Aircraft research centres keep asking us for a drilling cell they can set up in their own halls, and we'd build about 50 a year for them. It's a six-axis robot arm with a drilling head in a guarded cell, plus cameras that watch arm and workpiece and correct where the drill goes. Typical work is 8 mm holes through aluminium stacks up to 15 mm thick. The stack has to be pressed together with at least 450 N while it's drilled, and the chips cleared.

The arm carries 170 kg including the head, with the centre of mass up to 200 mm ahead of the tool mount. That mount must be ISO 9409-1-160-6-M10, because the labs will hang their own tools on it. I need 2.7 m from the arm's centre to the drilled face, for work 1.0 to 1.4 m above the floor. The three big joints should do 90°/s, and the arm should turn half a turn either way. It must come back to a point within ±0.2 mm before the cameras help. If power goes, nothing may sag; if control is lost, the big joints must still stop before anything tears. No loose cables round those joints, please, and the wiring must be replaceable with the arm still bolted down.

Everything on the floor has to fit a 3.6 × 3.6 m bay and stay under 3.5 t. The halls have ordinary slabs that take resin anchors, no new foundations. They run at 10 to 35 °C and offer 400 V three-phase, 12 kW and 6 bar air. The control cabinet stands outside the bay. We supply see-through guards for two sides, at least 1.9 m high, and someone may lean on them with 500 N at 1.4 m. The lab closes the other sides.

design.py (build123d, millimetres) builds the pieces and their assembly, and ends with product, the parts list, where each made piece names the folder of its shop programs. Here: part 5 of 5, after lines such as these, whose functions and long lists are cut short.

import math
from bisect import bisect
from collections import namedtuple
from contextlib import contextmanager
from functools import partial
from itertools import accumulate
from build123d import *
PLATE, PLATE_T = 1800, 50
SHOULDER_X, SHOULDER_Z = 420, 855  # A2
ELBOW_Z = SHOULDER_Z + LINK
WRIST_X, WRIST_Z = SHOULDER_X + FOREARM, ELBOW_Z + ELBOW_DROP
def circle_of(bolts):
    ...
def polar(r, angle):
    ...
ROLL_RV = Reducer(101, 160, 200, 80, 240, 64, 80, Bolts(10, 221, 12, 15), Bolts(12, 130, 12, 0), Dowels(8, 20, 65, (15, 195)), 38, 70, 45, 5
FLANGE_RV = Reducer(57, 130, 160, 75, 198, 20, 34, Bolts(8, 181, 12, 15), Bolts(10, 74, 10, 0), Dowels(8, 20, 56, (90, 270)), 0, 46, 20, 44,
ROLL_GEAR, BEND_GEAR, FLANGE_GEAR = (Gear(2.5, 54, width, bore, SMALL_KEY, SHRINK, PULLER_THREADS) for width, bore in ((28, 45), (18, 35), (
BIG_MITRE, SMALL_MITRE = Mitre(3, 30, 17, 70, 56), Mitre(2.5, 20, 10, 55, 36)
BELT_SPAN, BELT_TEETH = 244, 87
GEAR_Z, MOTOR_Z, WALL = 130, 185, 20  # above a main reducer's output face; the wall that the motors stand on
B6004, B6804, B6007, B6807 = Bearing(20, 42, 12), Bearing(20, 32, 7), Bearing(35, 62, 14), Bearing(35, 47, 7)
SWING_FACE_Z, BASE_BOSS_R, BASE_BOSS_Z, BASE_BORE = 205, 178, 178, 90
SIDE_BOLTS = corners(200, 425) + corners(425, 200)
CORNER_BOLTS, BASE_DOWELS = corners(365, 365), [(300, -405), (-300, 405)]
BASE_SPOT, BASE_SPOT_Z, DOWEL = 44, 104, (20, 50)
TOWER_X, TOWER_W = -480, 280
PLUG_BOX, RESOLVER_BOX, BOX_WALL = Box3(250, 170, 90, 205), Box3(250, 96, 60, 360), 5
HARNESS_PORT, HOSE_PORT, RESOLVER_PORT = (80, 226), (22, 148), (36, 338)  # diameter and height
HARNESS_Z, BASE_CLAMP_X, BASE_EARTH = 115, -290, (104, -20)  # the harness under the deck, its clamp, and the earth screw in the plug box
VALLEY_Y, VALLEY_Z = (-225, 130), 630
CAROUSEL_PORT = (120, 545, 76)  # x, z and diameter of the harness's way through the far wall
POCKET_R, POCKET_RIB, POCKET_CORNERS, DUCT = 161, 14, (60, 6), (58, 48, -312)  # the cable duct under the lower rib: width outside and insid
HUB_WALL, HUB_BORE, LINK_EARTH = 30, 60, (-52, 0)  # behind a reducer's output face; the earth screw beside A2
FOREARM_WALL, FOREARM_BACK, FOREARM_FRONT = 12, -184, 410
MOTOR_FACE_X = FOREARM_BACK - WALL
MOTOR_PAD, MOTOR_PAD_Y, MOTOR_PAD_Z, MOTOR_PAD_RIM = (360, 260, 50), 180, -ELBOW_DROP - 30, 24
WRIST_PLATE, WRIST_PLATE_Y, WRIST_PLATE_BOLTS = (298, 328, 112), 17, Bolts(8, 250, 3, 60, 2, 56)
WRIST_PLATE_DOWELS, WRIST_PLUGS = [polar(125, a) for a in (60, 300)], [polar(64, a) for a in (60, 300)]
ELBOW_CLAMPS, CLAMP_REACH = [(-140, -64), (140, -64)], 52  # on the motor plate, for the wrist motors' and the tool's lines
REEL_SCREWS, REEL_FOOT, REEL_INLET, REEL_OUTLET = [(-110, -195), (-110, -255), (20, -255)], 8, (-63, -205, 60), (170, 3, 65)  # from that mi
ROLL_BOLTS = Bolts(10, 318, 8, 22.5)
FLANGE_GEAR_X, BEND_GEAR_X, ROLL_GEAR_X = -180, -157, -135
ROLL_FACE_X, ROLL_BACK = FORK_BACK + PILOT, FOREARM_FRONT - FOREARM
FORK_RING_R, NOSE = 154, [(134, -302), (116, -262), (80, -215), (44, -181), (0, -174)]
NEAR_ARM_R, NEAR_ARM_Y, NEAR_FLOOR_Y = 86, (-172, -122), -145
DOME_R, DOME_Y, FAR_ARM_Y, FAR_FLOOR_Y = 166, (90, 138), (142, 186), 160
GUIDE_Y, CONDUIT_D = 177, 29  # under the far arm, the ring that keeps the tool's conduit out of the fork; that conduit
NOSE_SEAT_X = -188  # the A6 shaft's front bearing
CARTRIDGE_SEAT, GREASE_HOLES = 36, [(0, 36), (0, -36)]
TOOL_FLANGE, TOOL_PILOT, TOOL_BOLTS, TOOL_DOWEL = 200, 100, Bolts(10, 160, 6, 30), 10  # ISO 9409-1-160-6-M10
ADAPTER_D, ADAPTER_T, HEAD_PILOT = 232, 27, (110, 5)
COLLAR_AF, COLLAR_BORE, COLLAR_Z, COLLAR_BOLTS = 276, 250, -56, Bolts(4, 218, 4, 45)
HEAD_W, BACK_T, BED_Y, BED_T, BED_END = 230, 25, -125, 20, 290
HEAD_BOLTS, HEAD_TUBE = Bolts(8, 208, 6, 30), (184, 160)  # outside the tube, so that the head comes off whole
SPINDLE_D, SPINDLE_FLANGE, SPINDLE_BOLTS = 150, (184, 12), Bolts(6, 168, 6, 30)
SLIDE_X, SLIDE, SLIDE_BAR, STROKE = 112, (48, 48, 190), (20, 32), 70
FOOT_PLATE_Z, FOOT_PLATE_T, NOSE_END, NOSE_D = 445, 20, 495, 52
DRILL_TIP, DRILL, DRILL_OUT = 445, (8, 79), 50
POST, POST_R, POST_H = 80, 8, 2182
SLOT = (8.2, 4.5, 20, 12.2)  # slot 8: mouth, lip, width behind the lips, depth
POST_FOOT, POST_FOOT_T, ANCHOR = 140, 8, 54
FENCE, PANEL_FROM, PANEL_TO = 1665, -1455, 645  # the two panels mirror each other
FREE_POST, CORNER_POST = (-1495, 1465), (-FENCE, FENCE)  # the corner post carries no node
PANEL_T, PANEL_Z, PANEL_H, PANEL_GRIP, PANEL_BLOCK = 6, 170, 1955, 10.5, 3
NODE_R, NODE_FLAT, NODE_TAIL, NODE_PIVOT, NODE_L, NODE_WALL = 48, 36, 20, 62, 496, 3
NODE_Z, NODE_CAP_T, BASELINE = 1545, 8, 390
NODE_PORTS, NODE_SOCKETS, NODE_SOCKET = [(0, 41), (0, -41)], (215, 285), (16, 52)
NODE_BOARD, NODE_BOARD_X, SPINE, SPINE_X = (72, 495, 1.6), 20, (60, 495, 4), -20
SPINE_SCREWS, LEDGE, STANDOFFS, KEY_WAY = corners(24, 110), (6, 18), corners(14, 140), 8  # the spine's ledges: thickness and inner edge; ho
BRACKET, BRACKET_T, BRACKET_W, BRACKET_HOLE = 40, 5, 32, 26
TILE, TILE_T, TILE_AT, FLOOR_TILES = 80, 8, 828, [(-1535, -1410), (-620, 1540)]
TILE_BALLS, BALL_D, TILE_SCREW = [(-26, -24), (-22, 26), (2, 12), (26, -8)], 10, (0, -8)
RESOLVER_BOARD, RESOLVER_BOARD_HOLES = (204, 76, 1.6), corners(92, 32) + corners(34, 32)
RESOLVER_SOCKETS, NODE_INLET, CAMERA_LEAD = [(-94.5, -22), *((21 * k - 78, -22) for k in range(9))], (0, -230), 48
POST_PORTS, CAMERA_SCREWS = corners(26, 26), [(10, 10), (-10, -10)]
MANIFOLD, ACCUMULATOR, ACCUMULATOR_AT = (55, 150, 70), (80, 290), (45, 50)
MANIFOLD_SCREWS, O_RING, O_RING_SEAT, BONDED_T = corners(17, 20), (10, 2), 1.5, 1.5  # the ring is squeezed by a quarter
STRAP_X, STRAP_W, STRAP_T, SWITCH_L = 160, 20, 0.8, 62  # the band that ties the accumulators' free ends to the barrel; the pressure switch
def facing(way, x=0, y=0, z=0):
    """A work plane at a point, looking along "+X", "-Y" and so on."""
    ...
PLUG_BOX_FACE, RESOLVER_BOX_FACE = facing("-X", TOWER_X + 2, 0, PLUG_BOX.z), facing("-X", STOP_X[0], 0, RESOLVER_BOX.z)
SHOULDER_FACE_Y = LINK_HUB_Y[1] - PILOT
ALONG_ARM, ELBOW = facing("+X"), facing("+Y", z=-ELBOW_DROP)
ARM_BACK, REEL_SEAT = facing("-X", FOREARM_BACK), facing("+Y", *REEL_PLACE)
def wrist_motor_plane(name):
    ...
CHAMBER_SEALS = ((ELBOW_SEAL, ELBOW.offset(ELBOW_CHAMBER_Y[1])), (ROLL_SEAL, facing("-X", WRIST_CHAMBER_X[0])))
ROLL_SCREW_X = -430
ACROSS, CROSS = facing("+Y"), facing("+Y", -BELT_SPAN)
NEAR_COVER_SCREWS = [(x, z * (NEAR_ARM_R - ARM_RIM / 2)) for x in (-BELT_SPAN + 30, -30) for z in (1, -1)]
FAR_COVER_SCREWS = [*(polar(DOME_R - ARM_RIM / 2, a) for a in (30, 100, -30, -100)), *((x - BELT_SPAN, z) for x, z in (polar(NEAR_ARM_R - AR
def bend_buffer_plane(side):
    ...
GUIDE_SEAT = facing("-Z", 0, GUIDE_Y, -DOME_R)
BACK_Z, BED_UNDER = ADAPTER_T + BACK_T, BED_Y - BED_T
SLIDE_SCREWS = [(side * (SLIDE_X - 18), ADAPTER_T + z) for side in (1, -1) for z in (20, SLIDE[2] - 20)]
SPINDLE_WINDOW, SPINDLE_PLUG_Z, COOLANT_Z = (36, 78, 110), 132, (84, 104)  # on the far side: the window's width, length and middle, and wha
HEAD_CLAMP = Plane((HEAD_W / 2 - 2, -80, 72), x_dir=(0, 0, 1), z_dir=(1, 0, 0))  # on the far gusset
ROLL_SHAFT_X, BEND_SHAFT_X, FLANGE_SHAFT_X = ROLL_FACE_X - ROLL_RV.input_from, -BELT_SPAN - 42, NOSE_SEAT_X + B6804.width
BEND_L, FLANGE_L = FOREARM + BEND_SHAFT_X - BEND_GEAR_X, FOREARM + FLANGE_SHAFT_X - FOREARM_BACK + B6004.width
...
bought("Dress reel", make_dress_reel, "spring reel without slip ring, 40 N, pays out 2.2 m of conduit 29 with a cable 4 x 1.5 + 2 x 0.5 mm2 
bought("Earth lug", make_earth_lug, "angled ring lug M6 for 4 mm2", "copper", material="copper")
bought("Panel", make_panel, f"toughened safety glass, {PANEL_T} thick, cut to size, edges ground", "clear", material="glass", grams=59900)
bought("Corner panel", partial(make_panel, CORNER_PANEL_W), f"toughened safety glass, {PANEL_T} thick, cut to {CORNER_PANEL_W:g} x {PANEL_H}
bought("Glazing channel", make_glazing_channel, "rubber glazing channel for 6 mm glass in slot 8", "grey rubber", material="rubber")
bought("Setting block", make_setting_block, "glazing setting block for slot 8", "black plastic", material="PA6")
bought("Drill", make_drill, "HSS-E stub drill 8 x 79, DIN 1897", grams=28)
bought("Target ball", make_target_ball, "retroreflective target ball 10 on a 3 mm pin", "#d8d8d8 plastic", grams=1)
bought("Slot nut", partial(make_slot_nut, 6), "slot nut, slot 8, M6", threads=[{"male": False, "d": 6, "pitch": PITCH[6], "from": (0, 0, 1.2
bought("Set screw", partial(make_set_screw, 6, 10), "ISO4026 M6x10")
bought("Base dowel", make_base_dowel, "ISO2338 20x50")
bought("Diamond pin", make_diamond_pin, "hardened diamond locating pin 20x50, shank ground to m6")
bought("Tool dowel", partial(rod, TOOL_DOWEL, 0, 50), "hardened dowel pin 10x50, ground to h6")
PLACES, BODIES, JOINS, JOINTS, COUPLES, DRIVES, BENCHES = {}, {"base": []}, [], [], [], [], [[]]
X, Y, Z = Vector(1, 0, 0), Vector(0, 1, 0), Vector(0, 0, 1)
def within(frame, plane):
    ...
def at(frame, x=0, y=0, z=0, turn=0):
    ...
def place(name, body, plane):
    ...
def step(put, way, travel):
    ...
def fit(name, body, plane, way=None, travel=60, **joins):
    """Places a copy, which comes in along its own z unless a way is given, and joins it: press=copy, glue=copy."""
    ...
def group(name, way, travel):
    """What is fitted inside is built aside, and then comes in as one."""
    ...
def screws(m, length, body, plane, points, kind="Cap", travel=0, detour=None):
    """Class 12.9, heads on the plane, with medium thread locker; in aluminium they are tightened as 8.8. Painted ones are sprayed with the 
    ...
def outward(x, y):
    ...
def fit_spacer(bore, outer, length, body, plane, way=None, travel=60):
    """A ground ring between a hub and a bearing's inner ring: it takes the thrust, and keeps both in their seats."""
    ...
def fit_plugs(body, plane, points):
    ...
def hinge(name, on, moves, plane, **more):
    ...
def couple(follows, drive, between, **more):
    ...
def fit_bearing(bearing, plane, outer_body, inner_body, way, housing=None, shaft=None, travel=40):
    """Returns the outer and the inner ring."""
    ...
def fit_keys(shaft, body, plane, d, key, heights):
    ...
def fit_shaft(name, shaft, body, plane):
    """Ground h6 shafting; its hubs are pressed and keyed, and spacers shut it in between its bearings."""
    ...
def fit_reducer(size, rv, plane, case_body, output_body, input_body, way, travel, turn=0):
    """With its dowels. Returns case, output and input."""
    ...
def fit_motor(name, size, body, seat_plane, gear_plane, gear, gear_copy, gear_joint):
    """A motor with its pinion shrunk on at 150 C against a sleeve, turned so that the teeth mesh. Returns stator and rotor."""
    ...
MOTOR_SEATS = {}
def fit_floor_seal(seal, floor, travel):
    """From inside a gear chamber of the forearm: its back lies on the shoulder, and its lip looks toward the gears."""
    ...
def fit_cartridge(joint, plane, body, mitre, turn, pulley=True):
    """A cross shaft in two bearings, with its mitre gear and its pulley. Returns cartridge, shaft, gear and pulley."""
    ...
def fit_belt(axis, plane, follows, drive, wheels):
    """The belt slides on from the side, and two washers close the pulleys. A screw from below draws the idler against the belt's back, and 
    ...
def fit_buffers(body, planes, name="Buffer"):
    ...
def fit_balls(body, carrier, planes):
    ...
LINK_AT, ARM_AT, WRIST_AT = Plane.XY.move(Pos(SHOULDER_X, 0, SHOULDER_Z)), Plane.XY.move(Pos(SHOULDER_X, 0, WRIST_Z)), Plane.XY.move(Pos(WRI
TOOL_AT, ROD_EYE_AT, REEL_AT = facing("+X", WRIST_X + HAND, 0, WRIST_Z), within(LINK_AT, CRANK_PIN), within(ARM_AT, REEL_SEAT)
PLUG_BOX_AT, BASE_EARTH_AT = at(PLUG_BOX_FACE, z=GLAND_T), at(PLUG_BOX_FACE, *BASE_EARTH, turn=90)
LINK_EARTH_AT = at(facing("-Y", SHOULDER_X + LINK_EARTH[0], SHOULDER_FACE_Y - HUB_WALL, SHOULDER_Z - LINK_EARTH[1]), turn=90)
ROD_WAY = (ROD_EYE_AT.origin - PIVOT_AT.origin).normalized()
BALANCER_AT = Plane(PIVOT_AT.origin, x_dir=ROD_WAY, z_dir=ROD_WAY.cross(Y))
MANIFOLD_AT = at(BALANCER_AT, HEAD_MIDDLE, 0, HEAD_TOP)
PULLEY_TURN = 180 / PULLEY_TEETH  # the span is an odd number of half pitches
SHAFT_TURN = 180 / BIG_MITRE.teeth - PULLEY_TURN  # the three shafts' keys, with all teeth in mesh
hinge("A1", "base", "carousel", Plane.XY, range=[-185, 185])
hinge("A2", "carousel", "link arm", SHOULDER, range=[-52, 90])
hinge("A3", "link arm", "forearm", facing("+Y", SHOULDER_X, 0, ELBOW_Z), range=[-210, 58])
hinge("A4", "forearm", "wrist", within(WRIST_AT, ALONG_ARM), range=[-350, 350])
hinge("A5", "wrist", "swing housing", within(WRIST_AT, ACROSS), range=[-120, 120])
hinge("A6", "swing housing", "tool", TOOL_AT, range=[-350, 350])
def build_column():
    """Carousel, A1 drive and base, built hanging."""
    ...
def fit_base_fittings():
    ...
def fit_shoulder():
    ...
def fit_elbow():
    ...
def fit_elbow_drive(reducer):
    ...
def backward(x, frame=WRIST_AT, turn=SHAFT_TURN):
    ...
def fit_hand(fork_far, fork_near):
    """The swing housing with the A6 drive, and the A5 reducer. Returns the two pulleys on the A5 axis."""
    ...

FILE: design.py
def fit_wrist():
    far, near, a4_at = within(WRIST_AT, ACROSS.offset(FAR_FLOOR_Y)), within(WRIST_AT, facing("-Y", y=NEAR_FLOOR_Y)), backward(ROLL_FACE_X, turn=0)
    gears = {"A4": ("Roll gear", ROLL_GEAR, ROLL_GEAR_X), "A5": ("Bend gear", BEND_GEAR, BEND_GEAR_X), "A6": ("Flange gear", FLANGE_GEAR, FLANGE_GEAR_X)}
    gear_planes = {axis: backward(x + gear.width, ARM_AT) for axis, (_, gear, x) in gears.items()}
    wheels, shafts, length = {}, {}, FLANGE_L + 20

    def fit_gear(axis, shaft, x):
        fit_keys(shafts[axis], f"{axis} shaft", backward(x), shaft.d, shaft.key, shaft.keys_at[1:])
        wheels[axis] = fit(gears[axis][0], f"{axis} shaft", gear_planes[axis], travel=120, press=shafts[axis])

    with group("wrist", X, 330 - FOREARM_BACK + 130):
        fork = fit("Fork", "wrist", WRIST_AT)
        for y, z in GREASE_HOLES:
            fit("Set screw", "wrist", within(WRIST_AT, facing("+X", NOSE[-1][1] - 7, y, z)), travel=30)
        _, nose_ring = fit_bearing(B6804, backward(FLANGE_SHAFT_X), "wrist", "A6 shaft", -X, fork, travel=170)
        fit_buffers("wrist", [within(WRIST_AT, bend_buffer_plane(side)) for side in (1, -1)])
        with group("A6 shaft", -X, 170):
            shafts["A6"] = fit_shaft("Flange shaft", FLANGE_SHAFT._replace(keys_at=FLANGE_SHAFT.keys_at[:1]), "A6 shaft", backward(FLANGE_SHAFT_X))
            a6_mitre = fit("Small mitre gear", "A6 shaft", at(within(WRIST_AT, facing("+X", -BELT_SPAN)), turn=-SHAFT_TURN), press=shafts["A6"])
            fit_spacer(B6804.bore, 23, NOSE_SEAT_X + BELT_SPAN - SMALL_MITRE.back, "A6 shaft", backward(NOSE_SEAT_X), X, 12)
        with group("A4 drive", -X, length):  # the A5 tube goes in from behind, and its bearing and gear over its short front end
            fit("Roll housing", "forearm", WRIST_AT)
            a4 = fit_reducer("Roll", ROLL_RV, a4_at, "forearm", "wrist", "A4 shaft", -X, 170, SHAFT_TURN)
            screws(10, 35, "forearm", at(a4_at, z=ROLL_RV.flange_to), circle_of(ROLL_RV.case_bolts))
            with group("A5 shaft", -X, 220):
                shafts["A5"] = fit("Bend shaft", "A5 shaft", backward(BEND_SHAFT_X))
                for z, way in zip(NEEDLE_SEATS, (X, -X)):
                    fit("Needle bearing", "A5 shaft", at(backward(BEND_SHAFT_X), z=z), way, 50, press=shafts["A5"])
            fit_bearing(B6007, a4_at, "wrist", "A5 shaft", X, a4[1], shafts["A5"], 65)
            fit_spacer(B6007.bore, 42, -BELT_SPAN - BIG_MITRE.back - ROLL_FACE_X, "A5 shaft", backward(-BELT_SPAN - BIG_MITRE.back), X)
            fit_keys(shafts["A5"], "A5 shaft", backward(BEND_SHAFT_X), BEND_SHAFT.d, BEND_SHAFT.key, BEND_SHAFT.keys_at[:1])
            a5_mitre = fit("Tube mitre gear", "A5 shaft", backward(-BELT_SPAN), X, press=shafts["A5"])
        screws(12, 80, "wrist", at(a4_at, z=CARRIER_GRIP), circle_of(ROLL_RV.output_bolts))
        with group("A4 shaft", -X, length):
            shafts["A4"] = fit_shaft("Roll shaft", ROLL_SHAFT._replace(keys_at=ROLL_SHAFT.keys_at[:1]), "A4 shaft", backward(ROLL_SHAFT_X))
        JOINS.extend([[shafts["A4"], a4[2], "press"], [shafts["A6"], nose_ring, "press"]])
        a5_pulley, a6_pulley = fit_hand(far, near)
        for axis, side, mitre, partner, drive, pulley in (("A5", far, BIG_MITRE, a5_mitre, "A5 input", a5_pulley), ("A6", near, SMALL_MITRE, a6_mitre, "A6 trunnion", a6_pulley)):
            _, _, gear, wheel = fit_cartridge(f"{axis} cross", at(side, -BELT_SPAN), "wrist", mitre, PULLEY_TURN)
            hinge(f"{axis} cross", "wrist", f"{axis} cross", at(side, -BELT_SPAN))
            hinge(f"{axis} shaft", "wrist", f"{axis} shaft", gear_planes[axis])
            fit_belt(axis, side, f"{axis} cross", drive, [wheel, pulley])
            couple(f"{axis} shaft", f"{axis} cross", [partner, gear], ratio=-1 if axis == "A5" else 1)
        for name, rim, points in (("Far belt cover", ACROSS.offset(FAR_ARM_Y[1]), FAR_COVER_SCREWS), ("Near belt cover", facing("-Y", y=NEAR_ARM_Y[0]), NEAR_COVER_SCREWS)):
            fit(name, "wrist", within(WRIST_AT, rim))
            screws(5, 20, "wrist", at(within(WRIST_AT, rim), z=BELT_COVER_GRIP), points, "Painted", 45)
    screws(10, 70, "forearm", within(WRIST_AT, ALONG_ARM.offset(ROLL_SCREW_X)), circle_of(ROLL_BOLTS), "Painted", detour=outward)
    fit("Cable guide", "wrist", within(WRIST_AT, GUIDE_SEAT), travel=16)
    fit("Dress reel", "forearm", REEL_AT, travel=20)
    screws(8, 25, "forearm", at(REEL_AT, z=REEL_FOOT), REEL_SCREWS)
    fit_floor_seal(*CHAMBER_SEALS[1], 120)
    fit_gear("A4", ROLL_SHAFT, ROLL_SHAFT_X)
    fit_bearing(B6807, at(gear_planes["A4"], z=ROLL_GEAR.width - B6807.width), "A4 shaft", "A5 shaft", -X, wheels["A4"], shafts["A5"], 80)
    fit_spacer(B6807.bore, 38, ROLL_GEAR_X - BEND_GEAR_X - BEND_GEAR.width, "A5 shaft", backward(ROLL_GEAR_X, ARM_AT), travel=70)
    fit_gear("A5", BEND_SHAFT, BEND_SHAFT_X)
    fit_gear("A6", FLANGE_SHAFT, FLANGE_SHAFT_X)
    fit_spacer(B6004.bore, 26, FLANGE_GEAR_X - FOREARM_BACK, "A6 shaft", backward(FLANGE_GEAR_X, ARM_AT))
    back = within(ARM_AT, ARM_BACK)
    fit_bearing(B6004, back, "forearm", "A6 shaft", -X, shaft=shafts["A6"])
    with group("wrist motor plate", -X, 40):
        fit("Wrist motor plate", "forearm", back)
        fit_plugs("forearm", at(back, z=WALL), WRIST_PLUGS)
    screws(8, 25, "forearm", at(back, z=WALL - WRIST_PLATE_SINK[1]), circle_of(WRIST_PLATE_BOLTS), travel=36)
    hinge("A4 shaft", "forearm", "A4 shaft", gear_planes["A4"])
    couple("A4 shaft", "A4", [a4[2], a4[1]], ratio=-ROLL_RV.ratio, unit=True)
    ratings = {"A4": {"rated": 1150, "peak": 2900, "speed": 115}, "A5": {"rated": 1100, "peak": 2750, "speed": 115, "with": "A4"}, "A6": {"rated": 600, "peak": 1500, "speed": 200, "with": "A5"}}
    for axis, rating in ratings.items():
        by = fit_motor(axis, "Wrist", "forearm", within(ARM_AT, wrist_motor_plane(axis)), gear_planes[axis], gears[axis][1], wheels[axis], f"{axis} shaft")
        DRIVES.append({"joint": axis, "by": by, "brake": True, **rating})


def past_gussets(x, y):
    """The head's screws come in from the sides, between saddle and gusset; the lowest passes under the tube."""
    side, low = polar(HEAD_BOLTS.pcd / 2, -HEAD_BOLTS.start)
    if y < low - 1:
        return [(-side, 0, 0), (0, low - y, 0), (-100, 0, 0)]
    return [(100 if x > 1 else -100, 0, 0)]


def fit_drilling_head():
    fit("Tool flange", "tool", TOOL_AT)
    screws(10, 25, "tool", at(TOOL_AT, z=-PILOT_DEPTH - FLANGE_SINK[1]), circle_of(FLANGE_RV.output_bolts))
    with group("adapter", X, 110):
        adapter = fit("Tool adapter", "tool", TOOL_AT)
        fit("Tool dowel", "tool", at(TOOL_AT, TOOL_BOLTS.pcd / 2, 0, -11), press=adapter)  # it comes off with the adapter
        collar = fit("Target collar", "tool", TOOL_AT, -X)
        screws(4, 25, "tool", within(TOOL_AT, facing("-Z", z=-COLLAR_WEB)), circle_of(COLLAR_BOLTS))
        fit_balls("tool", collar, [within(TOOL_AT, plane) for plane in collar_ball_planes()])
    screws(10, 35, "tool", at(TOOL_AT, z=ADAPTER_T - ADAPTER_SINK[1]), circle_of(TOOL_BOLTS))
    front = at(TOOL_AT, z=FOOT_PLATE_Z + FOOT_PLATE_T)
    with group("drilling head", X, 30):
        fit("Spindle bracket", "tool", TOOL_AT)
        spindle = [place("Spindle case", "tool", TOOL_AT), place("Spindle shaft", "spindle", TOOL_AT)]
        step(spindle, X, 240)
        screws(6, 25, "tool", at(TOOL_AT, z=BED_END + SPINDLE_FLANGE[1]), circle_of(SPINDLE_BOLTS))
        for name, plane in (("Spindle plug", SPINDLE_SOCKET), *(("Coolant fitting", port) for port in COOLANT_PORTS), ("Conduit clamp", HEAD_CLAMP)):
            fit(name, "tool", within(TOOL_AT, plane), travel=45)
        fit("Drill", "spindle", at(TOOL_AT, z=DRILL_TIP), travel=40, press=spindle[1])  # shrunk in
        for x in (SLIDE_X, -SLIDE_X):
            slide = [place("Slide body", "tool", at(TOOL_AT, x, SLIDE_Y)), place("Slide bar", "foot", at(TOOL_AT, x, SLIDE_Y))]
            step(slide, -Z, 30)
        screws(5, 60, "tool", within(TOOL_AT, facing("-Y", y=BED_UNDER - SLIDE[1])), SLIDE_SCREWS)
        for name, side, x in (("Air tee", 1, SLIDE_X), ("Air fitting", -1, SLIDE_X), ("Air fitting", 1, -SLIDE_X), ("Air plug", -1, -SLIDE_X)):
            fit(name, "tool", within(TOOL_AT, slide_port(side, x, SLIDE_Y)), travel=8)
        tray = within(TOOL_AT, facing("+Y", 0, SLIDE_Y + SLIDE_BAR[1] / 2, TRAY_Z))
        fit("Chip tray", "foot", tray, travel=20)
        screws(4, 10, "foot", at(tray, z=TRAY[2]), TRAY_SCREWS)
        foot = fit("Pressure foot", "foot", at(TOOL_AT, z=FOOT_PLATE_Z))
        screws(8, 35, "foot", front, [(SLIDE_X, SLIDE_Y), (-SLIDE_X, SLIDE_Y)])
        fit("Nose bush", "foot", front, press=foot)
        fit("Air fitting", "foot", within(front, JET_SEAT), travel=8)
    screws(8, 45, "tool", at(TOOL_AT, z=BACK_Z), circle_of(HEAD_BOLTS), "Countersunk", 102, past_gussets)
    hinge("spindle", "tool", "spindle", TOOL_AT)
    JOINTS.append({"name": "foot", "type": "slide", "on": "tool", "moves": "foot", "at": tuple(front.origin), "axis": tuple(X), "range": [-STROKE, 0]})
    DRIVES.extend([{"joint": "spindle", "by": spindle, "rated": 4.8, "peak": 6, "speed": 72000}, {"joint": "foot", "by": slide, "rated": 630, "peak": 685, "speed": 200}])


def fit_node(name, frame):
    with group(name, frame.x_dir, 100):
        body = fit("Node body", "base", frame)
        spine, board = (within(frame, facing("+X", x, 0, NODE_L / 2)) for x in (SPINE_X, NODE_BOARD_X))
        with group(f"{name} cameras", Z, NODE_L + 10):  # built and plugged outside
            fit("Camera spine", "base", spine)
            cameras = []
            for _, y in LENSES:
                cameras.append(fit("Camera", "base", at(spine, 0, y, SPINE[2]), travel=10))
                screws(3, 8, "base", within(spine, facing("-Z", 0, y)), CAMERA_SCREWS)
            for x, y in STANDOFFS:
                fit("Standoff", "base", at(spine, x, y, SPINE[2]), travel=10)
            screws(3, 8, "base", within(spine, facing("-Z")), STANDOFFS)
            fit("Node board", "base", board, travel=20)
            screws(3, 8, "base", at(board, z=NODE_BOARD[2]), STANDOFFS)
        screws(4, 10, "base", at(spine, z=SPINE[2]), SPINE_SCREWS, travel=65)
        for z in NODE_SOCKETS:
            fit("Port cover", "base", within(frame, facing("+Y", SOCKET_X, NODE_TAIL, z)), travel=12, press=body)
        for end, bush in ((within(frame, facing("-Z")), "Cable bush"), (at(frame, z=NODE_L), "Blind bush")):
            cap = fit("Node cap", "base", end, travel=10)
            screws(4, 16, "base", at(end, z=NODE_CAP_T), NODE_PORTS, "Countersunk")
            fit(bush, "base", at(end, NODE_CABLE_X, 0, 0.1), travel=10, press=cap)
            fit("Status window", "base", at(end, z=NODE_CAP_T - LAMP_T), travel=10, glue=cap)
        flat = within(frame, facing("+X", NODE_FLAT, 0, NODE_L / 2))
        fit("Node face", "base", flat, travel=10, glue=body)
        for (_, y), camera in zip(LENSES, cameras):
            fit("Lens hood", "base", at(flat, 0, y), travel=20, press=camera)
            fit("Lens filter", "base", at(flat, 0, y), travel=10, glue=body)
    return body


def slot_plane(post, turn, z):
    """Behind the lips of the slot that faces that way; x points up the post."""
    way = Vector(*polar(1, turn))
    return Plane(Vector(*post, z) + way * (POST / 2 - SLOT[1]), x_dir=Z, z_dir=way)


def fit_slot_nut(post, turn, z):
    fit("Slot nut", "base", slot_plane(post, turn, z), Z, POST_FOOT_T + POST_H - z + 20)


def fit_setting_block(post, turn, z):
    fit("Setting block", "base", slot_plane(post, turn, z), Z, POST_FOOT_T + POST_H - z + 20)


def fit_panel_stop(post, turn, z):
    fit_slot_nut(post, turn, z)
    fit("Set screw", "base", at(slot_plane(post, turn, z), z=10 + SLOT[1] - SLOT[3]), travel=15)


POSTS = [((-FENCE, PANEL_FROM), 0, 35), ((-FENCE, PANEL_TO), 0, -15), (FREE_POST, 0, -55), ((-PANEL_TO, FENCE), -90, -80), ((-PANEL_FROM, FENCE), -90, -135)]  # place, the node's side, its aim
NODE_FRAMES = [at(facing("+Z", *(Vector(*post) + Vector(*polar(POST / 2 + BRACKET_HOLE, side)) + Vector(*polar(NODE_PIVOT, aim), NODE_Z))), turn=aim) for post, side, aim in POSTS]


def fit_fence():
    posts = [*(post for post, _, _ in POSTS), CORNER_POST]
    for number, post in enumerate(posts, 1):
        with group(f"post {number}", Z, 50):
            fit("Post", "base", facing("+Z", *post, POST_FOOT_T))
            fit("Post foot", "base", facing("+Z", *post), -Z, 20)
            screws(8, 25, "base", facing("-Z", *post), POST_PORTS, "Countersunk")
    panes = [("Panel", posts[0], posts[1], 90), ("Panel", posts[3], posts[4], 0), ("Corner panel", posts[1], CORNER_POST, 90), ("Corner panel", CORNER_POST, posts[3], 0)]
    for number, (name, a, b, turn) in enumerate(panes, 1):
        along, half = Vector(*polar(1, turn)), (math.dist(a, b) - POST) / 2 + PANEL_GRIP
        middle = (Vector(*a) + Vector(*b)) / 2 + Z * (PANEL_Z + PANEL_H / 2)
        for post, way in ((a, turn), (b, turn + 180)):
            fit_panel_stop(post, way, PANEL_Z - PANEL_BLOCK - 11)
            fit_setting_block(post, way, PANEL_Z - PANEL_BLOCK / 2)
        with group(f"pane {number}", Z, POST_H - PANEL_Z + 20):
            pane = Plane(middle, x_dir=along, z_dir=along.cross(Z))
            fit(name, "base", pane.offset(-PANEL_T / 2))
            for side in (1, -1):
                fit("Glazing channel", "base", at(pane, side * half, turn=90 - 90 * side), along * side, 20)
        for post, way in ((a, turn), (b, turn + 180)):
            fit_setting_block(post, way, PANEL_Z + PANEL_H + PANEL_BLOCK / 2)
            fit_panel_stop(post, way, PANEL_Z + PANEL_H + PANEL_BLOCK + 11)
    for number, ((post, side, _), frame) in enumerate(zip(POSTS, NODE_FRAMES), 1):
        out, brackets = Vector(*polar(1, side)), []
        for z, up in ((NODE_Z - NODE_CAP_T - BRACKET_T, 1), (NODE_Z + NODE_L + NODE_CAP_T + BRACKET_T, -1)):
            brackets.append(Plane(Vector(*post, z) + out * POST / 2, x_dir=out, z_dir=out.cross(Z * up)))
            fit_slot_nut(post, side, z + up * BRACKET_HOLE)
            fit("Node bracket", "base", brackets[-1], out, 20)
            screws(6, 16, "base", within(brackets[-1], facing("+X", BRACKET_T, BRACKET_HOLE)), [(0, 0)], "Countersunk")
        fit_node(f"node {number}", frame)
        for bracket in brackets:
            screws(8, 25, "base", within(bracket, facing("-Y", BRACKET_HOLE)), [(0, 0)])


def fit_tiles():
    for (x, y), z in [*((p, PLATE_T) for p in TILE_PLACES), *((p, 0) for p in FLOOR_TILES)]:
        tile = fit("Target tile", "base", facing("+Z", x, y, z), travel=20)
        if z:
            screws(6, 20, "base", facing("+Z", x, y, z + TILE_T), [TILE_SCREW], "Countersunk")
        fit_balls("base", tile, [facing("+Z", x + u, y + v, z + TILE_T) for u, v in TILE_BALLS])


def build_cell():
    fit("Floor plate", "base", Plane.XY)
    frame = fit("Base frame", "base", facing("+Z", z=PLATE_T))
    for name, (x, y) in zip(("Base dowel", "Diamond pin"), BASE_DOWELS):  # the diamond's lands stand across the line between the two
        fit(name, "base", Plane((x, y, PLATE_T), x_dir=(-y, x, 0), z_dir=Z), press=frame)
    with group("column", Z, 60):
        build_column()
    screws(20, 90, "base", facing("+Z", z=BASE_SPOT_Z), SIDE_BOLTS + CORNER_BOLTS, "Painted", 200, outward)
    fit_base_fittings()
    fit_shoulder()
    fit_elbow_drive(fit_elbow())
    fit_wrist()
    fit_drilling_head()
    fit_fence()
    fit_tiles()


def copies(name):
    piece = MAKERS[name]()
    return [location * piece for location in PLACES[name]]


# ================================================================ cables
MAIN_D, POWER_D, SIGNAL_D, HOSE_D, NODE_D, EARTH_D, CABLE_BEND = 12, 10, 6, 6, 5, 4, 3.2
# Each line's place (radius, angle) in the bundle: 45 across through A2 and A3, and 60 across through A1, where it fills 39% of the bore
BUNDLE = {"A3a": (11.5, 0), "A3b": (11.5, 180), "A4": (11.5, 120), "A5": (11.5, 240), "A6": (11.5, 300), "spindle": (11.5, 60),
          "A3a resolver": (18, 30), "A3b resolver": (18, 150), "A4 resolver": (18, 210), "A5 resolver": (18, 270), "A6 resolver": (18, 330),
          "air": (0, 0), "coolant out": (18, 90), "coolant back": (19.6, 60), "earth": (19, 300),
          "A1a": (23.6, 0), "A1b": (23.6, 180), "A2a": (23.6, 120), "A2b": (23.6, 240),
          "A1a resolver": (24.2, 30), "A1b resolver": (24.2, 150), "A2a resolver": (24.2, 210), "A2b resolver": (24.2, 270), "pressure switch": (24.2, 330)}

CLAMP_Y, CLAMP_Z, OUTSIDE_Y = MOTOR_PAD_Y + WALL + CLAMP_REACH, ELBOW_Z - ELBOW_CLAMPS[0][1], 372
PORT_BENDS, DROP_X = (TOWER_X - 22, TOWER_X + 34), TOWER_X + 36  # where the lines turn, each side of the gland plate; where the resolvers' lines come down
Strand = namedtuple("Strand", "corners offset way")


def follow(strand, *centres):
    """Leads a strand on beside a bundle's centre line, given as (body, point); the last point only gives the way on."""
    corners, offset, way = strand
    for (body, p), (_, q) in zip(centres, centres[1:]):
        onward = (Vector(q) - Vector(p)).normalized()
        mitre = offset - way * (offset.dot(way + onward) / way.dot(way + onward))
        corners, offset, way = [*corners, (body, Vector(p) + mitre)], mitre - onward * mitre.dot(onward), onward
    return Strand(corners, offset, way)


def cable(d, corners, finish="black rubber"):
    """Straight runs from corner to corner, joined by bends."""
    points = [Vector(p) for _, p in corners]
    ways = [(b - a).normalized() for a, b in zip(points, points[1:])]
    through = [[corners[0][0], tuple(points[0]), tuple(ways[0])]]
    for (body, _), p, a, b in zip(corners[1:], points[1:], ways, ways[1:]):
        lead = CABLE_BEND * d * math.tan(math.radians(a.get_angle(b)) / 2)
        through += [[body, tuple(p - a * lead), tuple(a)], [body, tuple(p + b * lead), tuple(b)]] if lead > 0.5 else [[body, tuple(p), tuple(b)]]
    return {"d": d, "finish": finish, "through": [*through, [corners[-1][0], tuple(points[-1]), tuple(ways[-1])]]}


def on(body, *points):
    return [(body, p) for p in points]


def trunk_line(stage):
    """From under the base to beyond the A1 cable tube, to the carousel's far side below A2, or to beyond the A3 cable tube. The bundle is gripped under the base, in the carousel's wall, in the link's hub and on
    the forearm, and twists over the metre or so between these."""
    x, (port_x, port_z, _), duct_y = SHOULDER_X, CAROUSEL_PORT, DUCT[2] + 26
    low = Vector(BASE_CLAMP_X - 40, 0, HARNESS_Z)
    line = [*on("base", (Vector(PORT_BENDS[1], 0, HARNESS_PORT[1]) + low) / 2, low, (0, 0, HARNESS_Z), (0, 0, SWING_FACE_Z + MOTOR_Z + 10))]
    if stage > 1:
        line += on("carousel", (0, 0, port_z), (port_x, 0, port_z), (port_x, OUTSIDE_Y, port_z), (x - 120, OUTSIDE_Y, port_z + 20))
    if stage > 2:
        line += on("carousel", (x, OUTSIDE_Y, port_z + 80), (x, OUTSIDE_Y, SHOULDER_Z))
        line += on("link arm", (x, SHOULDER_FACE_Y - HUB_WALL, SHOULDER_Z), (x, -40, SHOULDER_Z), (x, -100, SHOULDER_Z + 300), (x, -235, SHOULDER_Z + 560),
                   (x, duct_y, SHOULDER_Z + 745), (x, duct_y, ELBOW_Z), (x, MOTOR_PAD_Y + WALL + 6, ELBOW_Z))
    return line


def trunk(strand, stage):
    line = trunk_line(stage)
    return follow(strand, *line, (None, Vector(line[-1][1]) * 2 - Vector(line[-2][1]))).corners


def beyond_elbow(corners, y):
    """A line runs straight on out of the A3 tube."""
    end = corners[-1][1]
    return [*corners, ("forearm", Vector(end.X, y, end.Z))]


def motor_line(name, plug, corners):
    """On from the trunk's end to a motor's plug."""
    body, plane, motor = MOTOR_SEATS[name]
    mouth, end = plane.from_local_coords(motor_plugs(motor)[plug]), corners[-1][1]
    if name.startswith("A1"):  # a tall loop gives the twist its length
        top = 600 + 14 * plug
        way = [(end.X, end.Y, top), (-195 - 14 * plug, end.Y, top), (-195 - 14 * plug, end.Y, 445), (mouth.X, mouth.Y, 445 + 20 * plug)]
    elif name.startswith("A2"):
        way = [(mouth.X, OUTSIDE_Y, mouth.Z - 100), (mouth.X, OUTSIDE_Y, mouth.Z)]
    elif name.startswith("A3"):
        corners = beyond_elbow(corners, 250 + 90 * plug)
        way = [((2 * end.X + mouth.X) / 3, 252 + 90 * plug, ELBOW_Z + 105 - 30 * plug), (mouth.X, 272 + 90 * plug, mouth.Z + 14 + 6 * plug)]
    else:
        (u, v), x = polar(6 + 4.5 * plug, 120 * int(name[1]) + 60 * plug), SHOULDER_X + MOTOR_FACE_X - 40 - 14 * plug
        side, level = CLAMP_Y + u, CLAMP_Z + v
        corners = beyond_elbow(corners, side)
        round_about = {"A4": [(x, side, WRIST_Z + 110), (x, 110, mouth.Z + 30)], "A6": [(x, side, mouth.Z + 4)],
                       "A5": [(x, side, WRIST_Z - 205), (x, -165, WRIST_Z - 205), (x, -165, mouth.Z - 20)]}[name]
        way = [(SHOULDER_X + ELBOW_CLAMPS[0][0] + 60, side, level), (x, side, level), *round_about, (x, mouth.Y, mouth.Z)]
    return corners + on(body, *way, mouth)


def reel_line(name, corners, offset):
    """Through the clamp on the elbow to its plug or coupling on the reel."""
    start, inlet = Vector(SHOULDER_X + ELBOW_CLAMPS[1][0] - 60, CLAMP_Y, CLAMP_Z) + offset, within(REEL_AT, reel_inlet(name)).origin
    return beyond_elbow(corners, start.Y) + on("forearm", start, start + X * 85, inlet - X * 16, inlet)


def dress_pack():
    """The tool's four lines share a corrugated conduit from the reel, through the ring under the fork, to the clamp on the head, and go on from there one by one."""
    # A4 and A6 wind up to 1500 of it round the wrist and A5 takes 450 more; the reel pays out 2200, and its spring draws the slack back
    outlet, guide = REEL_AT.from_local_coords(REEL_OUTLET), within(WRIST_AT, GUIDE_SEAT).offset(CLAMP_REACH).origin
    clamp = HEAD_CLAMP.offset(CLAMP_REACH).origin
    end, reach = clamp + Z * 12, clamp.X

    def tool(*points):
        return on("tool", *(TOOL_AT.from_local_coords(p) for p in points))

    def air_port(side, x, *at_fitting):
        return slide_port(side, x, SLIDE_Y).from_local_coords(at_fitting or (0, 0, 2))

    lines = [cable(CONDUIT_D, on("forearm", outlet - X * 24, outlet + X * 20) + on("wrist", guide - X * 40, guide + X * 50) + tool(clamp - Z * 70, end))]
    lines.append(cable(POWER_D, tool(end + Y * 5, (reach, end.Y + 5, SPINDLE_PLUG_Z), (reach, 0, SPINDLE_PLUG_Z), SPINDLE_SOCKET.offset(SPINDLE_PLUG_L).origin)))
    for side, port in zip((1, -1), COOLANT_PORTS):
        start = end + Vector(9 * side, 0, 0)
        lines.append(cable(HOSE_D, tool(start, start + Z * 30, (start.X, 0, port.origin.Z), port.offset(2).origin)))
    tee, branch = air_port(1, SLIDE_X, 0, 0, TEE[0] + 7), air_port(1, SLIDE_X, 0, 7, TEE[0])
    jet = JET_SEAT.offset(2).origin + Z * (FOOT_PLATE_Z + FOOT_PLATE_T)
    lines.append(cable(HOSE_D, tool(end - Y * 7, end + Vector(0, -7, 32), tee + Vector(44, 40, 20), tee + X * 44, tee)))
    lines.append(cable(HOSE_D, tool(air_port(-1, SLIDE_X), air_port(1, -SLIDE_X))))
    bow = [branch, (branch.X, branch.Y, BED_END), (branch.X - 10, -70, DRILL_TIP - 40)]  # it bows as the foot goes back
    lines.append(cable(HOSE_D, tool(*bow) + [("foot", p) for _, p in tool(jet + X * 50, jet)]))
    return lines


def switch_line(corners):
    """On from the A1 tube to the counterbalance's rear pin, where it moves least, and along the barrel to the pressure switch."""
    end, plug, side = corners[-1][1], within(MANIFOLD_AT, SERVICE_PORTS["Pressure switch"]).offset(BONDED_T + SWITCH_L).origin, 62
    x = BALANCER_AT.to_local_coords(plug).X + 24
    along = [BALANCER_AT.from_local_coords(p) for p in ((100, side, -50), (130, side, 0), (x, side, 0))]
    return corners + on("carousel", (end.X, end.Y, VALLEY_Z + 5), (-320, side, VALLEY_Z + 5)) + on("balancer barrel", *along, plug + ROD_WAY * 24, plug)


def harness():
    cables, board = [], within(RESOLVER_BOX_FACE, facing("-Z", z=BOARD_SEAT - RESOLVER_BOARD[2]))
    data, *couplings = (PLUG_BOX_AT.from_local_coords((x, y, PLUG_BOX.depth - 10)) for x, y in ROUND_SOCKETS)
    place_of = {name: Vector(0, *polar(*place)) for name, place in BUNDLE.items()}

    def contact(socket, x, y=0):
        return PLUG_BOX_AT.from_local_coords((x, socket.y + y, PLUG_BOX.depth - 14))

    def from_plug_box(name, start):
        return Strand(on("base", start, start + X * 21, Vector(PORT_BENDS[0], 0, HARNESS_PORT[1]) + place_of[name]), place_of[name], X)

    def from_resolver_box(k, *onward):
        offset, socket = Vector(0, *polar(12, 198 + 36 * k)), board.from_local_coords(RESOLVER_SOCKETS[k])
        strand = Strand(on("base", socket, socket + X * 16, Vector(socket.X + 38, 0, RESOLVER_PORT[1]) + offset), offset, X)
        return follow(strand, *on("base", (DROP_X, 0, RESOLVER_PORT[1]), *onward)).corners

    def from_socket(name, start, stage):
        line = [("base", (PORT_BENDS[1], 0, HARNESS_PORT[1])), trunk_line(1)[0]]
        return trunk(follow(from_plug_box(name, start), *line), stage)

    for k, name in enumerate(MOTOR_SEATS):
        stage, main, (_, y, z) = min(int(name[1]), 3), len(name) == 3, place_of[name]
        start = contact(POWER_SOCKET, 1.5 * y, -0.5 * z) if main else contact(WRIST_SOCKET, 2 * y, 7 - 0.4 * z)
        cables.append(cable(MAIN_D if main else POWER_D, motor_line(name, 0, from_socket(name, start, stage))))
        line = from_socket(f"{name} resolver", data, stage)[4:]
        cables.append(cable(SIGNAL_D, motor_line(name, 1, from_resolver_box(k + 1, (DROP_X, 0, HARNESS_PORT[1] + 20), (DROP_X, 0, 0))[:-1] + on("base", line[0][1] + Vector(-40, 0, 38)) + line)))
    lug, link_lug, earth = BASE_EARTH_AT.from_local_coords(LUG_BARREL), LINK_EARTH_AT.from_local_coords(LUG_BARREL), contact(POWER_SOCKET, 50)
    cables.append(cable(EARTH_D, on("base", earth, earth + X * 19, lug - X * 19, lug), "green rubber"))
    to_link = from_socket("earth", contact(POWER_SOCKET, 46, 8), 3)[:-6]
    cables.append(cable(EARTH_D, to_link + on("link arm", to_link[-1][1] - Y * 50, link_lug - Y * 37, link_lug), "green rubber"))
    cables.append(cable(POWER_D, reel_line("spindle", from_socket("spindle", contact(WRIST_SOCKET, 26), 3), Vector(0, 0, 4.2))))
    for name, start, angle, offset in zip(("air", "coolant back", "coolant out"), couplings, (210, 90, 330), ((0, 0, -5), (0, -6.5, -1), (0, 6.5, -1))):
        port = [Vector(x, 0, HOSE_PORT[1]) + Vector(0, *polar(3.6, angle)) for x in PORT_BENDS]  # the hoses have a grommet of their own, and join the bundle under the deck
        cables.append(cable(HOSE_D, reel_line(name, on("base", start, start + X * 16, *port) + from_socket(name, start, 3)[5:], Vector(offset))))
    cables += [*dress_pack(), cable(NODE_D, switch_line(from_socket("pressure switch", data + Z * 5, 1)))]
    level = HARNESS_PORT[1] + 27
    cables.append(cable(SIGNAL_D, from_resolver_box(0, (DROP_X, 0, level + 40), (DROP_X, 0, 0))[:-1] + on("base", (DROP_X, 0, level), (PORT_BENDS[0], 0, level), data + X * 24, data)))
    for (post, side, _), frame in zip(POSTS, NODE_FRAMES):
        slot = Vector(*post) + Vector(*polar(POST / 2 - 8, side))
        inside = [frame.from_local_coords(p) for p in ((NODE_BOARD_X, 0, NODE_L / 2 + NODE_INLET[1]), (NODE_CABLE_X, 0, NODE_L / 2 + NODE_INLET[1]), (NODE_CABLE_X, 0, -30))]
        cables.append(cable(NODE_D, on("base", *inside, slot + Vector(*polar(22, side), NODE_Z - 75), slot + Z * (NODE_Z - 110), slot + Z * POST_FOOT_T), "grey rubber"))
        for _, y in LENSES:  # flat cables, 15 cores
            out = math.copysign(1, y)
            way = ((0, abs(y) - 14.5), (0, CAMERA_LEAD + 40), (NODE_BOARD_X - 1.3, CAMERA_LEAD + 20), (NODE_BOARD_X - 1.3, CAMERA_LEAD + 3))
            cables.append(cable(0.4, on("base", *(frame.from_local_coords((x, 0, NODE_L / 2 + out * z)) for x, z in way)), "white rubber"))
    return cables


# The cabinet stands outside the fence and is left out. Its rails, all but the nodes' through the plug box:
#   earth: the power socket's earth contact, with a lead to the base and one to the link arm; the motors' and the spindle's earth cores bond the other links
#   main drives, 3 x 400 V, fused in the cabinet: A1a/b, A2a/b, A3a/b 12 A rated, 30 A peak; one channel each, by the 18 poles of the power socket (40 A)
#     and a shielded torsion cable 4 x 2.5 + 2 x 0.5 mm2 (12 across) to the motor's large plug
#   wrist drives: A4, A5, A6 6 A rated, 15 A peak, by 9 poles of the wrist socket (16 A) and a cable 4 x 1.5 + 2 x 0.5 mm2 (10 across)
#   brakes, 24 V, 1 A a motor, from the safety board: 18 poles of the wrist socket and the pair in each motor cable; without current they hold,
#     with 30 N m on a main motor and 10 N m on a wrist motor
#   spindle inverter, 3 x 400 V, 12 A, and the spindle's thermistor: the wrist socket's last 5 poles, and a cable (10 across) by the reel to the spindle plug
#   coolant, 1.5 l/min from the cabinet's chiller, which takes 800 W with a rise of 8 K: two couplings in the box's lower room, and two hoses (6 across) by the reel to the spindle's jacket
#   air, 6 bar, from a valve and a relieving regulator in the cabinet: air coupling and a hose (6 across) by the reel to both slides of the pressure foot and to the chip jet, which takes 80 l/min
#   resolver board, 24 V, 0.1 A, and its data: the only round socket; it excites and reads the nine resolvers and the motors' thermistors, one screened cable of four pairs (6 across) each
#   the counterbalance's pressure switch, 24 V, in the safety board's stop circuit: two more poles of the round socket, and a cable (5 across)
#   nodes, 24 V, 0.5 A each, and Ethernet, from the hub: one cable up each post's slot; the node board gives the two cameras 3.3 V and takes their pictures by flat cables
#   the fence closes two sides, at the back and on the left; the lab's own guards close the front and the right
#   stop buttons and gate switch: two channels on the cabinet's safety board, which takes the torque off all drives and drops the brakes
if __name__ == "__main__":
    build_cell()
    assembly = Compound(children=[
        *copies("Floor plate"),  # Floor plate
        *copies("Base frame"),  # Base frame
        *copies("Base"),  # Base
        *copies("Carousel"),  # Carousel
        *copies("Link arm"),  # Link arm
        *copies("Forearm"),  # Forearm
        *copies("Roll housing"),  # Roll housing
        *copies("Fork"),  # Fork
        *copies("Swing housing"),  # Swing housing
        *copies("Swing gear case"),  # Swing gear case
        *copies("Shoulder gear case"),  # Shoulder gear case
        *copies("Near belt cover"),  # Near belt cover
        *copies("Far belt cover"),  # Far belt cover
        *copies("Spindle bracket"),  # Spindle bracket
        *copies("Elbow motor plate"),  # Elbow motor plate
        *copies("Wrist motor plate"),  # Wrist motor plate
        *copies("Shoulder cover"),  # Shoulder cover
        *copies("Plug box"),  # Plug box
        *copies("Resolver box"),  # Resolver box
        *copies("Gland plate"),  # Gland plate
        *copies("Link hatch"),  # Link hatch
        *copies("Accumulator saddle"),  # Accumulator saddle
        *copies("Target collar"),  # Target collar
        *copies("Main pinion"),  # Main pinion
        *copies("Swing gear"),  # Swing gear
        *copies("Centre gear"),  # Centre gear
        *copies("Wrist pinion"),  # Wrist pinion
        *copies("Roll gear"),  # Roll gear
        *copies("Bend gear"),  # Bend gear
        *copies("Flange gear"),  # Flange gear
        *copies("Swing shaft"),  # Swing shaft
        *copies("Input shaft"),  # Input shaft
        *copies("Elbow shaft"),  # Elbow shaft
        *copies("Roll shaft"),  # Roll shaft
        *copies("Bend shaft"),  # Bend shaft
        *copies("Flange shaft"),  # Flange shaft
        *copies("Swing cable tube"),  # Swing cable tube
        *copies("Cable tube"),  # Cable tube
        *copies("Elbow cable tube"),  # Elbow cable tube
        *copies("Cartridge"),  # Cartridge
        *copies("Cross shaft"),  # Cross shaft
        *copies("Trunnion"),  # Trunnion
        *copies("Tool flange"),  # Tool flange
        *copies("Tool adapter"),  # Tool adapter
        *copies("Nose bush"),  # Nose bush
        *copies("Pivot pin"),  # Pivot pin
        *copies("Rod pin"),  # Rod pin
        *copies("Pin washer"),  # Pin washer
        *copies("Pulley washer"),  # Pulley washer
        *copies("Tension slide"),  # Tension slide
        *copies("Stop lever"),  # Stop lever
        *copies("Manifold"),  # Manifold
        *copies("Pressure foot"),  # Pressure foot
        *copies("Chip tray"),  # Chip tray
        *copies("Target tile"),  # Target tile
        *copies("Post"),  # Post
        *copies("Post foot"),  # Post foot
        *copies("Node body"),  # Node body
        *copies("Node cap"),  # Node cap
        *copies("Node face"),  # Node face
        *copies("Lens filter"),  # Lens filter
        *copies("Status window"),  # Status window
        *copies("Camera spine"),  # Camera spine
        *copies("Node bracket"),  # Node bracket
        *copies("Node board"),  # Node board
        *copies("Resolver board"),  # Resolver board
        *copies("Swing reducer case"),  # Swing reducer case
        *copies("Swing reducer output"),  # Swing reducer output
        *copies("Swing reducer input"),  # Swing reducer input
        *copies("Main reducer case"),  # Main reducer case
        *copies("Main reducer output"),  # Main reducer output
        *copies("Main reducer input"),  # Main reducer input
        *copies("Roll reducer case"),  # Roll reducer case
        *copies("Roll reducer output"),  # Roll reducer output
        *copies("Roll reducer input"),  # Roll reducer input
        *copies("Bend reducer case"),  # Bend reducer case
        *copies("Bend reducer output"),  # Bend reducer output
        *copies("Bend reducer input"),  # Bend reducer input
        *copies("Flange reducer case"),  # Flange reducer case
        *copies("Flange reducer output"),  # Flange reducer output
        *copies("Flange reducer input"),  # Flange reducer input
        *copies("Main motor case"),  # Main motor case
        *copies("Main stator"),  # Main stator
        *copies("Main brake"),  # Main brake
        *copies("Main resolver"),  # Main resolver
        *copies("Main rotor"),  # Main rotor
        *copies("Wrist motor case"),  # Wrist motor case
        *copies("Wrist stator"),  # Wrist stator
        *copies("Wrist brake"),  # Wrist brake
        *copies("Wrist resolver"),  # Wrist resolver
        *copies("Wrist rotor"),  # Wrist rotor
        *copies("Bearing 6004 outer ring"),  # Bearing 6004 outer ring
        *copies("Bearing 6004 inner ring"),  # Bearing 6004 inner ring
        *copies("Bearing 6804 outer ring"),  # Bearing 6804 outer ring
        *copies("Bearing 6804 inner ring"),  # Bearing 6804 inner ring
        *copies("Bearing 6007 outer ring"),  # Bearing 6007 outer ring
        *copies("Bearing 6007 inner ring"),  # Bearing 6007 inner ring
        *copies("Bearing 6807 outer ring"),  # Bearing 6807 outer ring
        *copies("Bearing 6807 inner ring"),  # Bearing 6807 inner ring
        *copies("Bearing 6814 outer ring"),  # Bearing 6814 outer ring
        *copies("Bearing 6814 inner ring"),  # Bearing 6814 inner ring
        *copies("Bearing 6818 outer ring"),  # Bearing 6818 outer ring
        *copies("Bearing 6818 inner ring"),  # Bearing 6818 inner ring
        *copies("Bearing SL045005 outer ring"),  # Bearing SL045005 outer ring
        *copies("Bearing SL045005 inner ring"),  # Bearing SL045005 inner ring
        *copies("Bearing 6820 outer ring"),  # Bearing 6820 outer ring
        *copies("Bearing 6820 inner ring"),  # Bearing 6820 inner ring
        *copies("Bearing 6840 outer ring"),  # Bearing 6840 outer ring
        *copies("Bearing 6840 inner ring"),  # Bearing 6840 inner ring
        *copies("Needle bearing"),  # Needle bearing
        *copies("Shaft seal"),  # Shaft seal
        *copies("Swing seal"),  # Swing seal
        *copies("Elbow seal"),  # Elbow seal
        *copies("Roll seal"),  # Roll seal
        *copies("Tube bush"),  # Tube bush
        *copies("Swing tube bush"),  # Swing tube bush
        *copies("Big key"),  # Big key
        *copies("Small key"),  # Small key
        *copies("Tube mitre gear"),  # Tube mitre gear
        *copies("Big mitre gear"),  # Big mitre gear
        *copies("Small mitre gear"),  # Small mitre gear
        *copies("Pulley"),  # Pulley
        *copies("Idler stud"),  # Idler stud
        *copies("Idler roller"),  # Idler roller
        *copies("Belt"),  # Belt
        *copies("Buffer"),  # Buffer
        *copies("Swing damper"),  # Swing damper
        *copies("Elbow damper"),  # Elbow damper
        *copies("Hardened sleeve"),  # Hardened sleeve
        *copies("Thick washer"),  # Thick washer
        *copies("Shoulder screw"),  # Shoulder screw
        *copies("Fill coupling"),  # Fill coupling
        *copies("Pressure gauge"),  # Pressure gauge
        *copies("Pressure switch"),  # Pressure switch
        *copies("Burst disc"),  # Burst disc
        *copies("Band clamp"),  # Band clamp
        *copies("Bonded seal M12"),  # Bonded seal M12
        *copies("Bonded seal M16"),  # Bonded seal M16
        *copies("O-ring"),  # O-ring
        *copies("Grease plug"),  # Grease plug
        *copies("Balancer barrel"),  # Balancer barrel
        *copies("Balancer rod"),  # Balancer rod
        *copies("Accumulator"),  # Accumulator
        *copies("Spindle case"),  # Spindle case
        *copies("Spindle shaft"),  # Spindle shaft
        *copies("Spindle plug"),  # Spindle plug
        *copies("Coolant fitting"),  # Coolant fitting
        *copies("Slide body"),  # Slide body
        *copies("Slide bar"),  # Slide bar
        *copies("Air fitting"),  # Air fitting
        *copies("Air tee"),  # Air tee
        *copies("Air plug"),  # Air plug
        *copies("Camera"),  # Camera
        *copies("Lens hood"),  # Lens hood
        *copies("Standoff"),  # Standoff
        *copies("Port cover"),  # Port cover
        *copies("Power socket"),  # Power socket
        *copies("Wrist socket"),  # Wrist socket
        *copies("Round socket"),  # Round socket
        *copies("Air coupling"),  # Air coupling
        *copies("Coolant coupling"),  # Coolant coupling
        *copies("Cable bush"),  # Cable bush
        *copies("Blind bush"),  # Blind bush
        *copies("Base grommet"),  # Base grommet
        *copies("Hose grommet"),  # Hose grommet
        *copies("Deck grommet"),  # Deck grommet
        *copies("Carousel grommet"),  # Carousel grommet
        *copies("Link grommet"),  # Link grommet
        *copies("Harness clamp"),  # Harness clamp
        *copies("Wrist cable clamp"),  # Wrist cable clamp
        *copies("Tool cable clamp"),  # Tool cable clamp
        *copies("Conduit clamp"),  # Conduit clamp
        *copies("Cable guide"),  # Cable guide
        *copies("Dress reel"),  # Dress reel
        *copies("Earth lug"),  # Earth lug
        *copies("Panel"),  # Panel
        *copies("Corner panel"),  # Corner panel
        *copies("Glazing channel"),  # Glazing channel
        *copies("Setting block"),  # Setting block
        *copies("Drill"),  # Drill
        *copies("Target ball"),  # Target ball
        *copies("Slot nut"),  # Slot nut
        *copies("Set screw"),  # Set screw
        *copies("Base dowel"),  # Base dowel
        *copies("Diamond pin"),  # Diamond pin
        *copies("Tool dowel"),  # Tool dowel
        *copies("Dowel 8x20"),  # Dowel 8x20
        *copies("Dowel 16x32"),  # Dowel 16x32
        *copies("Keyed spacer 24x19"),  # Keyed spacer 24x19
        *copies("Keyed spacer 24x42"),  # Keyed spacer 24x42
        *copies("Keyed spacer 24x69"),  # Keyed spacer 24x69
        *copies("Keyed spacer 28x19"),  # Keyed spacer 28x19
        *copies("Spacer 20x23x1"),  # Spacer 20x23x1
        *copies("Spacer 20x26x2"),  # Spacer 20x26x2
        *copies("Spacer 20x26x4"),  # Spacer 20x26x4
        *copies("Spacer 20x26x8"),  # Spacer 20x26x8
        *copies("Spacer 20x26x12"),  # Spacer 20x26x12
        *copies("Spacer 25x31x9"),  # Spacer 25x31x9
        *copies("Spacer 25x31x17"),  # Spacer 25x31x17
        *copies("Spacer 35x38x4"),  # Spacer 35x38x4
        *copies("Spacer 35x42x15"),  # Spacer 35x42x15
        *copies("Spacer 70x75x5"),  # Spacer 70x75x5
        *copies("Spacer 70x82x5"),  # Spacer 70x82x5
        *copies("Spacer 90x95x2"),  # Spacer 90x95x2
        *copies("Spacer 90x102x5"),  # Spacer 90x102x5
        *copies("Cap screw M3x8"),  # Cap screw M3x8
        *copies("Cap screw M4x10"),  # Cap screw M4x10
        *copies("Cap screw M4x12"),  # Cap screw M4x12
        *copies("Cap screw M4x25"),  # Cap screw M4x25
        *copies("Cap screw M5x35"),  # Cap screw M5x35
        *copies("Cap screw M5x60"),  # Cap screw M5x60
        *copies("Cap screw M5x80"),  # Cap screw M5x80
        *copies("Cap screw M6x12"),  # Cap screw M6x12
        *copies("Cap screw M6x20"),  # Cap screw M6x20
        *copies("Cap screw M6x25"),  # Cap screw M6x25
        *copies("Cap screw M6x45"),  # Cap screw M6x45
        *copies("Cap screw M6x50"),  # Cap screw M6x50
        *copies("Cap screw M6x80"),  # Cap screw M6x80
        *copies("Cap screw M8x20"),  # Cap screw M8x20
        *copies("Cap screw M8x25"),  # Cap screw M8x25
        *copies("Cap screw M8x30"),  # Cap screw M8x30
        *copies("Cap screw M8x35"),  # Cap screw M8x35
        *copies("Cap screw M10x25"),  # Cap screw M10x25
        *copies("Cap screw M10x30"),  # Cap screw M10x30
        *copies("Cap screw M10x35"),  # Cap screw M10x35
        *copies("Cap screw M12x40"),  # Cap screw M12x40
        *copies("Cap screw M12x45"),  # Cap screw M12x45
        *copies("Cap screw M12x50"),  # Cap screw M12x50
        *copies("Cap screw M12x55"),  # Cap screw M12x55
        *copies("Cap screw M12x80"),  # Cap screw M12x80
        *copies("Cap screw M16x50"),  # Cap screw M16x50
        *copies("Cap screw M20x60"),  # Cap screw M20x60
        *copies("Countersunk screw M4x16"),  # Countersunk screw M4x16
        *copies("Countersunk screw M5x16"),  # Countersunk screw M5x16
        *copies("Countersunk screw M6x16"),  # Countersunk screw M6x16
        *copies("Countersunk screw M6x20"),  # Countersunk screw M6x20
        *copies("Countersunk screw M8x25"),  # Countersunk screw M8x25
        *copies("Countersunk screw M8x45"),  # Countersunk screw M8x45
        *copies("Painted screw M5x12"),  # Painted screw M5x12
        *copies("Painted screw M5x20"),  # Painted screw M5x20
        *copies("Painted screw M6x90"),  # Painted screw M6x90
        *copies("Painted screw M8x35"),  # Painted screw M8x35
        *copies("Painted screw M10x35"),  # Painted screw M10x35
        *copies("Painted screw M10x70"),  # Painted screw M10x70
        *copies("Painted screw M20x60"),  # Painted screw M20x60
        *copies("Painted screw M20x90"),  # Painted screw M20x90
    ])

    product = {
        "name": "Six-axis drilling robot in a camera-guided cell",
        "yearly": 50,
        "pieces": PIECES,
        "bodies": BODIES,
        "joins": JOINS,
        "joints": JOINTS,
        "stops": [{"joint": "foot", "at": end, "between": ["Slide bar-1", "Slide body-1"]} for end in (0, -STROKE)],
        "loops": [{"between": ["balancer rod", "link arm"], "at": tuple(ROD_EYE_AT.origin), "axis": tuple(Y)}],
        "couples": COUPLES,
        "followers": [{"joint": "trailing stop", "between": ["Stop lever-1", "Carousel-1"], "pushed": True}],
        "drives": DRIVES,
        "tools": [{"on": "Tool flange-1", "at": tuple(TOOL_AT.origin), "payload_kg": 170}],  # the drilling head's 56 kg are part of this payload
        "cables": harness(),
        "order": BENCHES[0],
        "show": [{"move": {"A1": -60, "A2": 30, "A3": 10, "A5": 50, "A6": -60}, "seconds": 1.5},
                 {"move": {"A2": 33, "A3": 10, "A5": 47, "foot": -STROKE, "spindle": 1440}, "seconds": 0.9},
                 {"move": {"A2": 30, "A3": 10, "A5": 50, "foot": 0, "spindle": 2880}, "seconds": 0.7},
                 {"move": {"A1": 15, "A2": -42, "A3": -20, "A4": 120, "A5": -75, "A6": 150}, "seconds": 2},
                 {"move": {"A1": 0, "A2": 0, "A3": 0, "A4": 0, "A5": 0, "A6": 0}, "seconds": 1.2}],
        "stands": False,
        # Anchored to the floor; the anchors belong to the building
        "mounted": ["Floor plate-1", *(f"Post foot-{k}" for k in range(1, len(PLACES["Post foot"]) + 1)), "Target tile-5", "Target tile-6"],
        "spec": {"grams": 1165000 + 1830000, "volts": 400, "watts": 12000, "mates": [["Tool flange-1", "PCD 160"]],
                 "loads": [{"in": "Manifold-1", "bar": 300}, {"on": "Panel-1", "newtons": 500, "way": [1, 0, 0], "at": [-FENCE, (PANEL_FROM + PANEL_TO) / 2, 1400]}],
                 "flows": [{"of": "oil", "bar": 300, "bore": 7, "in": tuple(BALANCER_AT.from_local_coords((HEAD_MIDDLE, 0, HEAD_TOP - 5))),
                            "out": tuple(BALANCER_AT.from_local_coords((HEAD_MIDDLE - MANIFOLD[0] / 2 - 10, ACCUMULATOR_AT[0], HEAD_TOP + ACCUMULATOR_AT[1])))}]},
    }
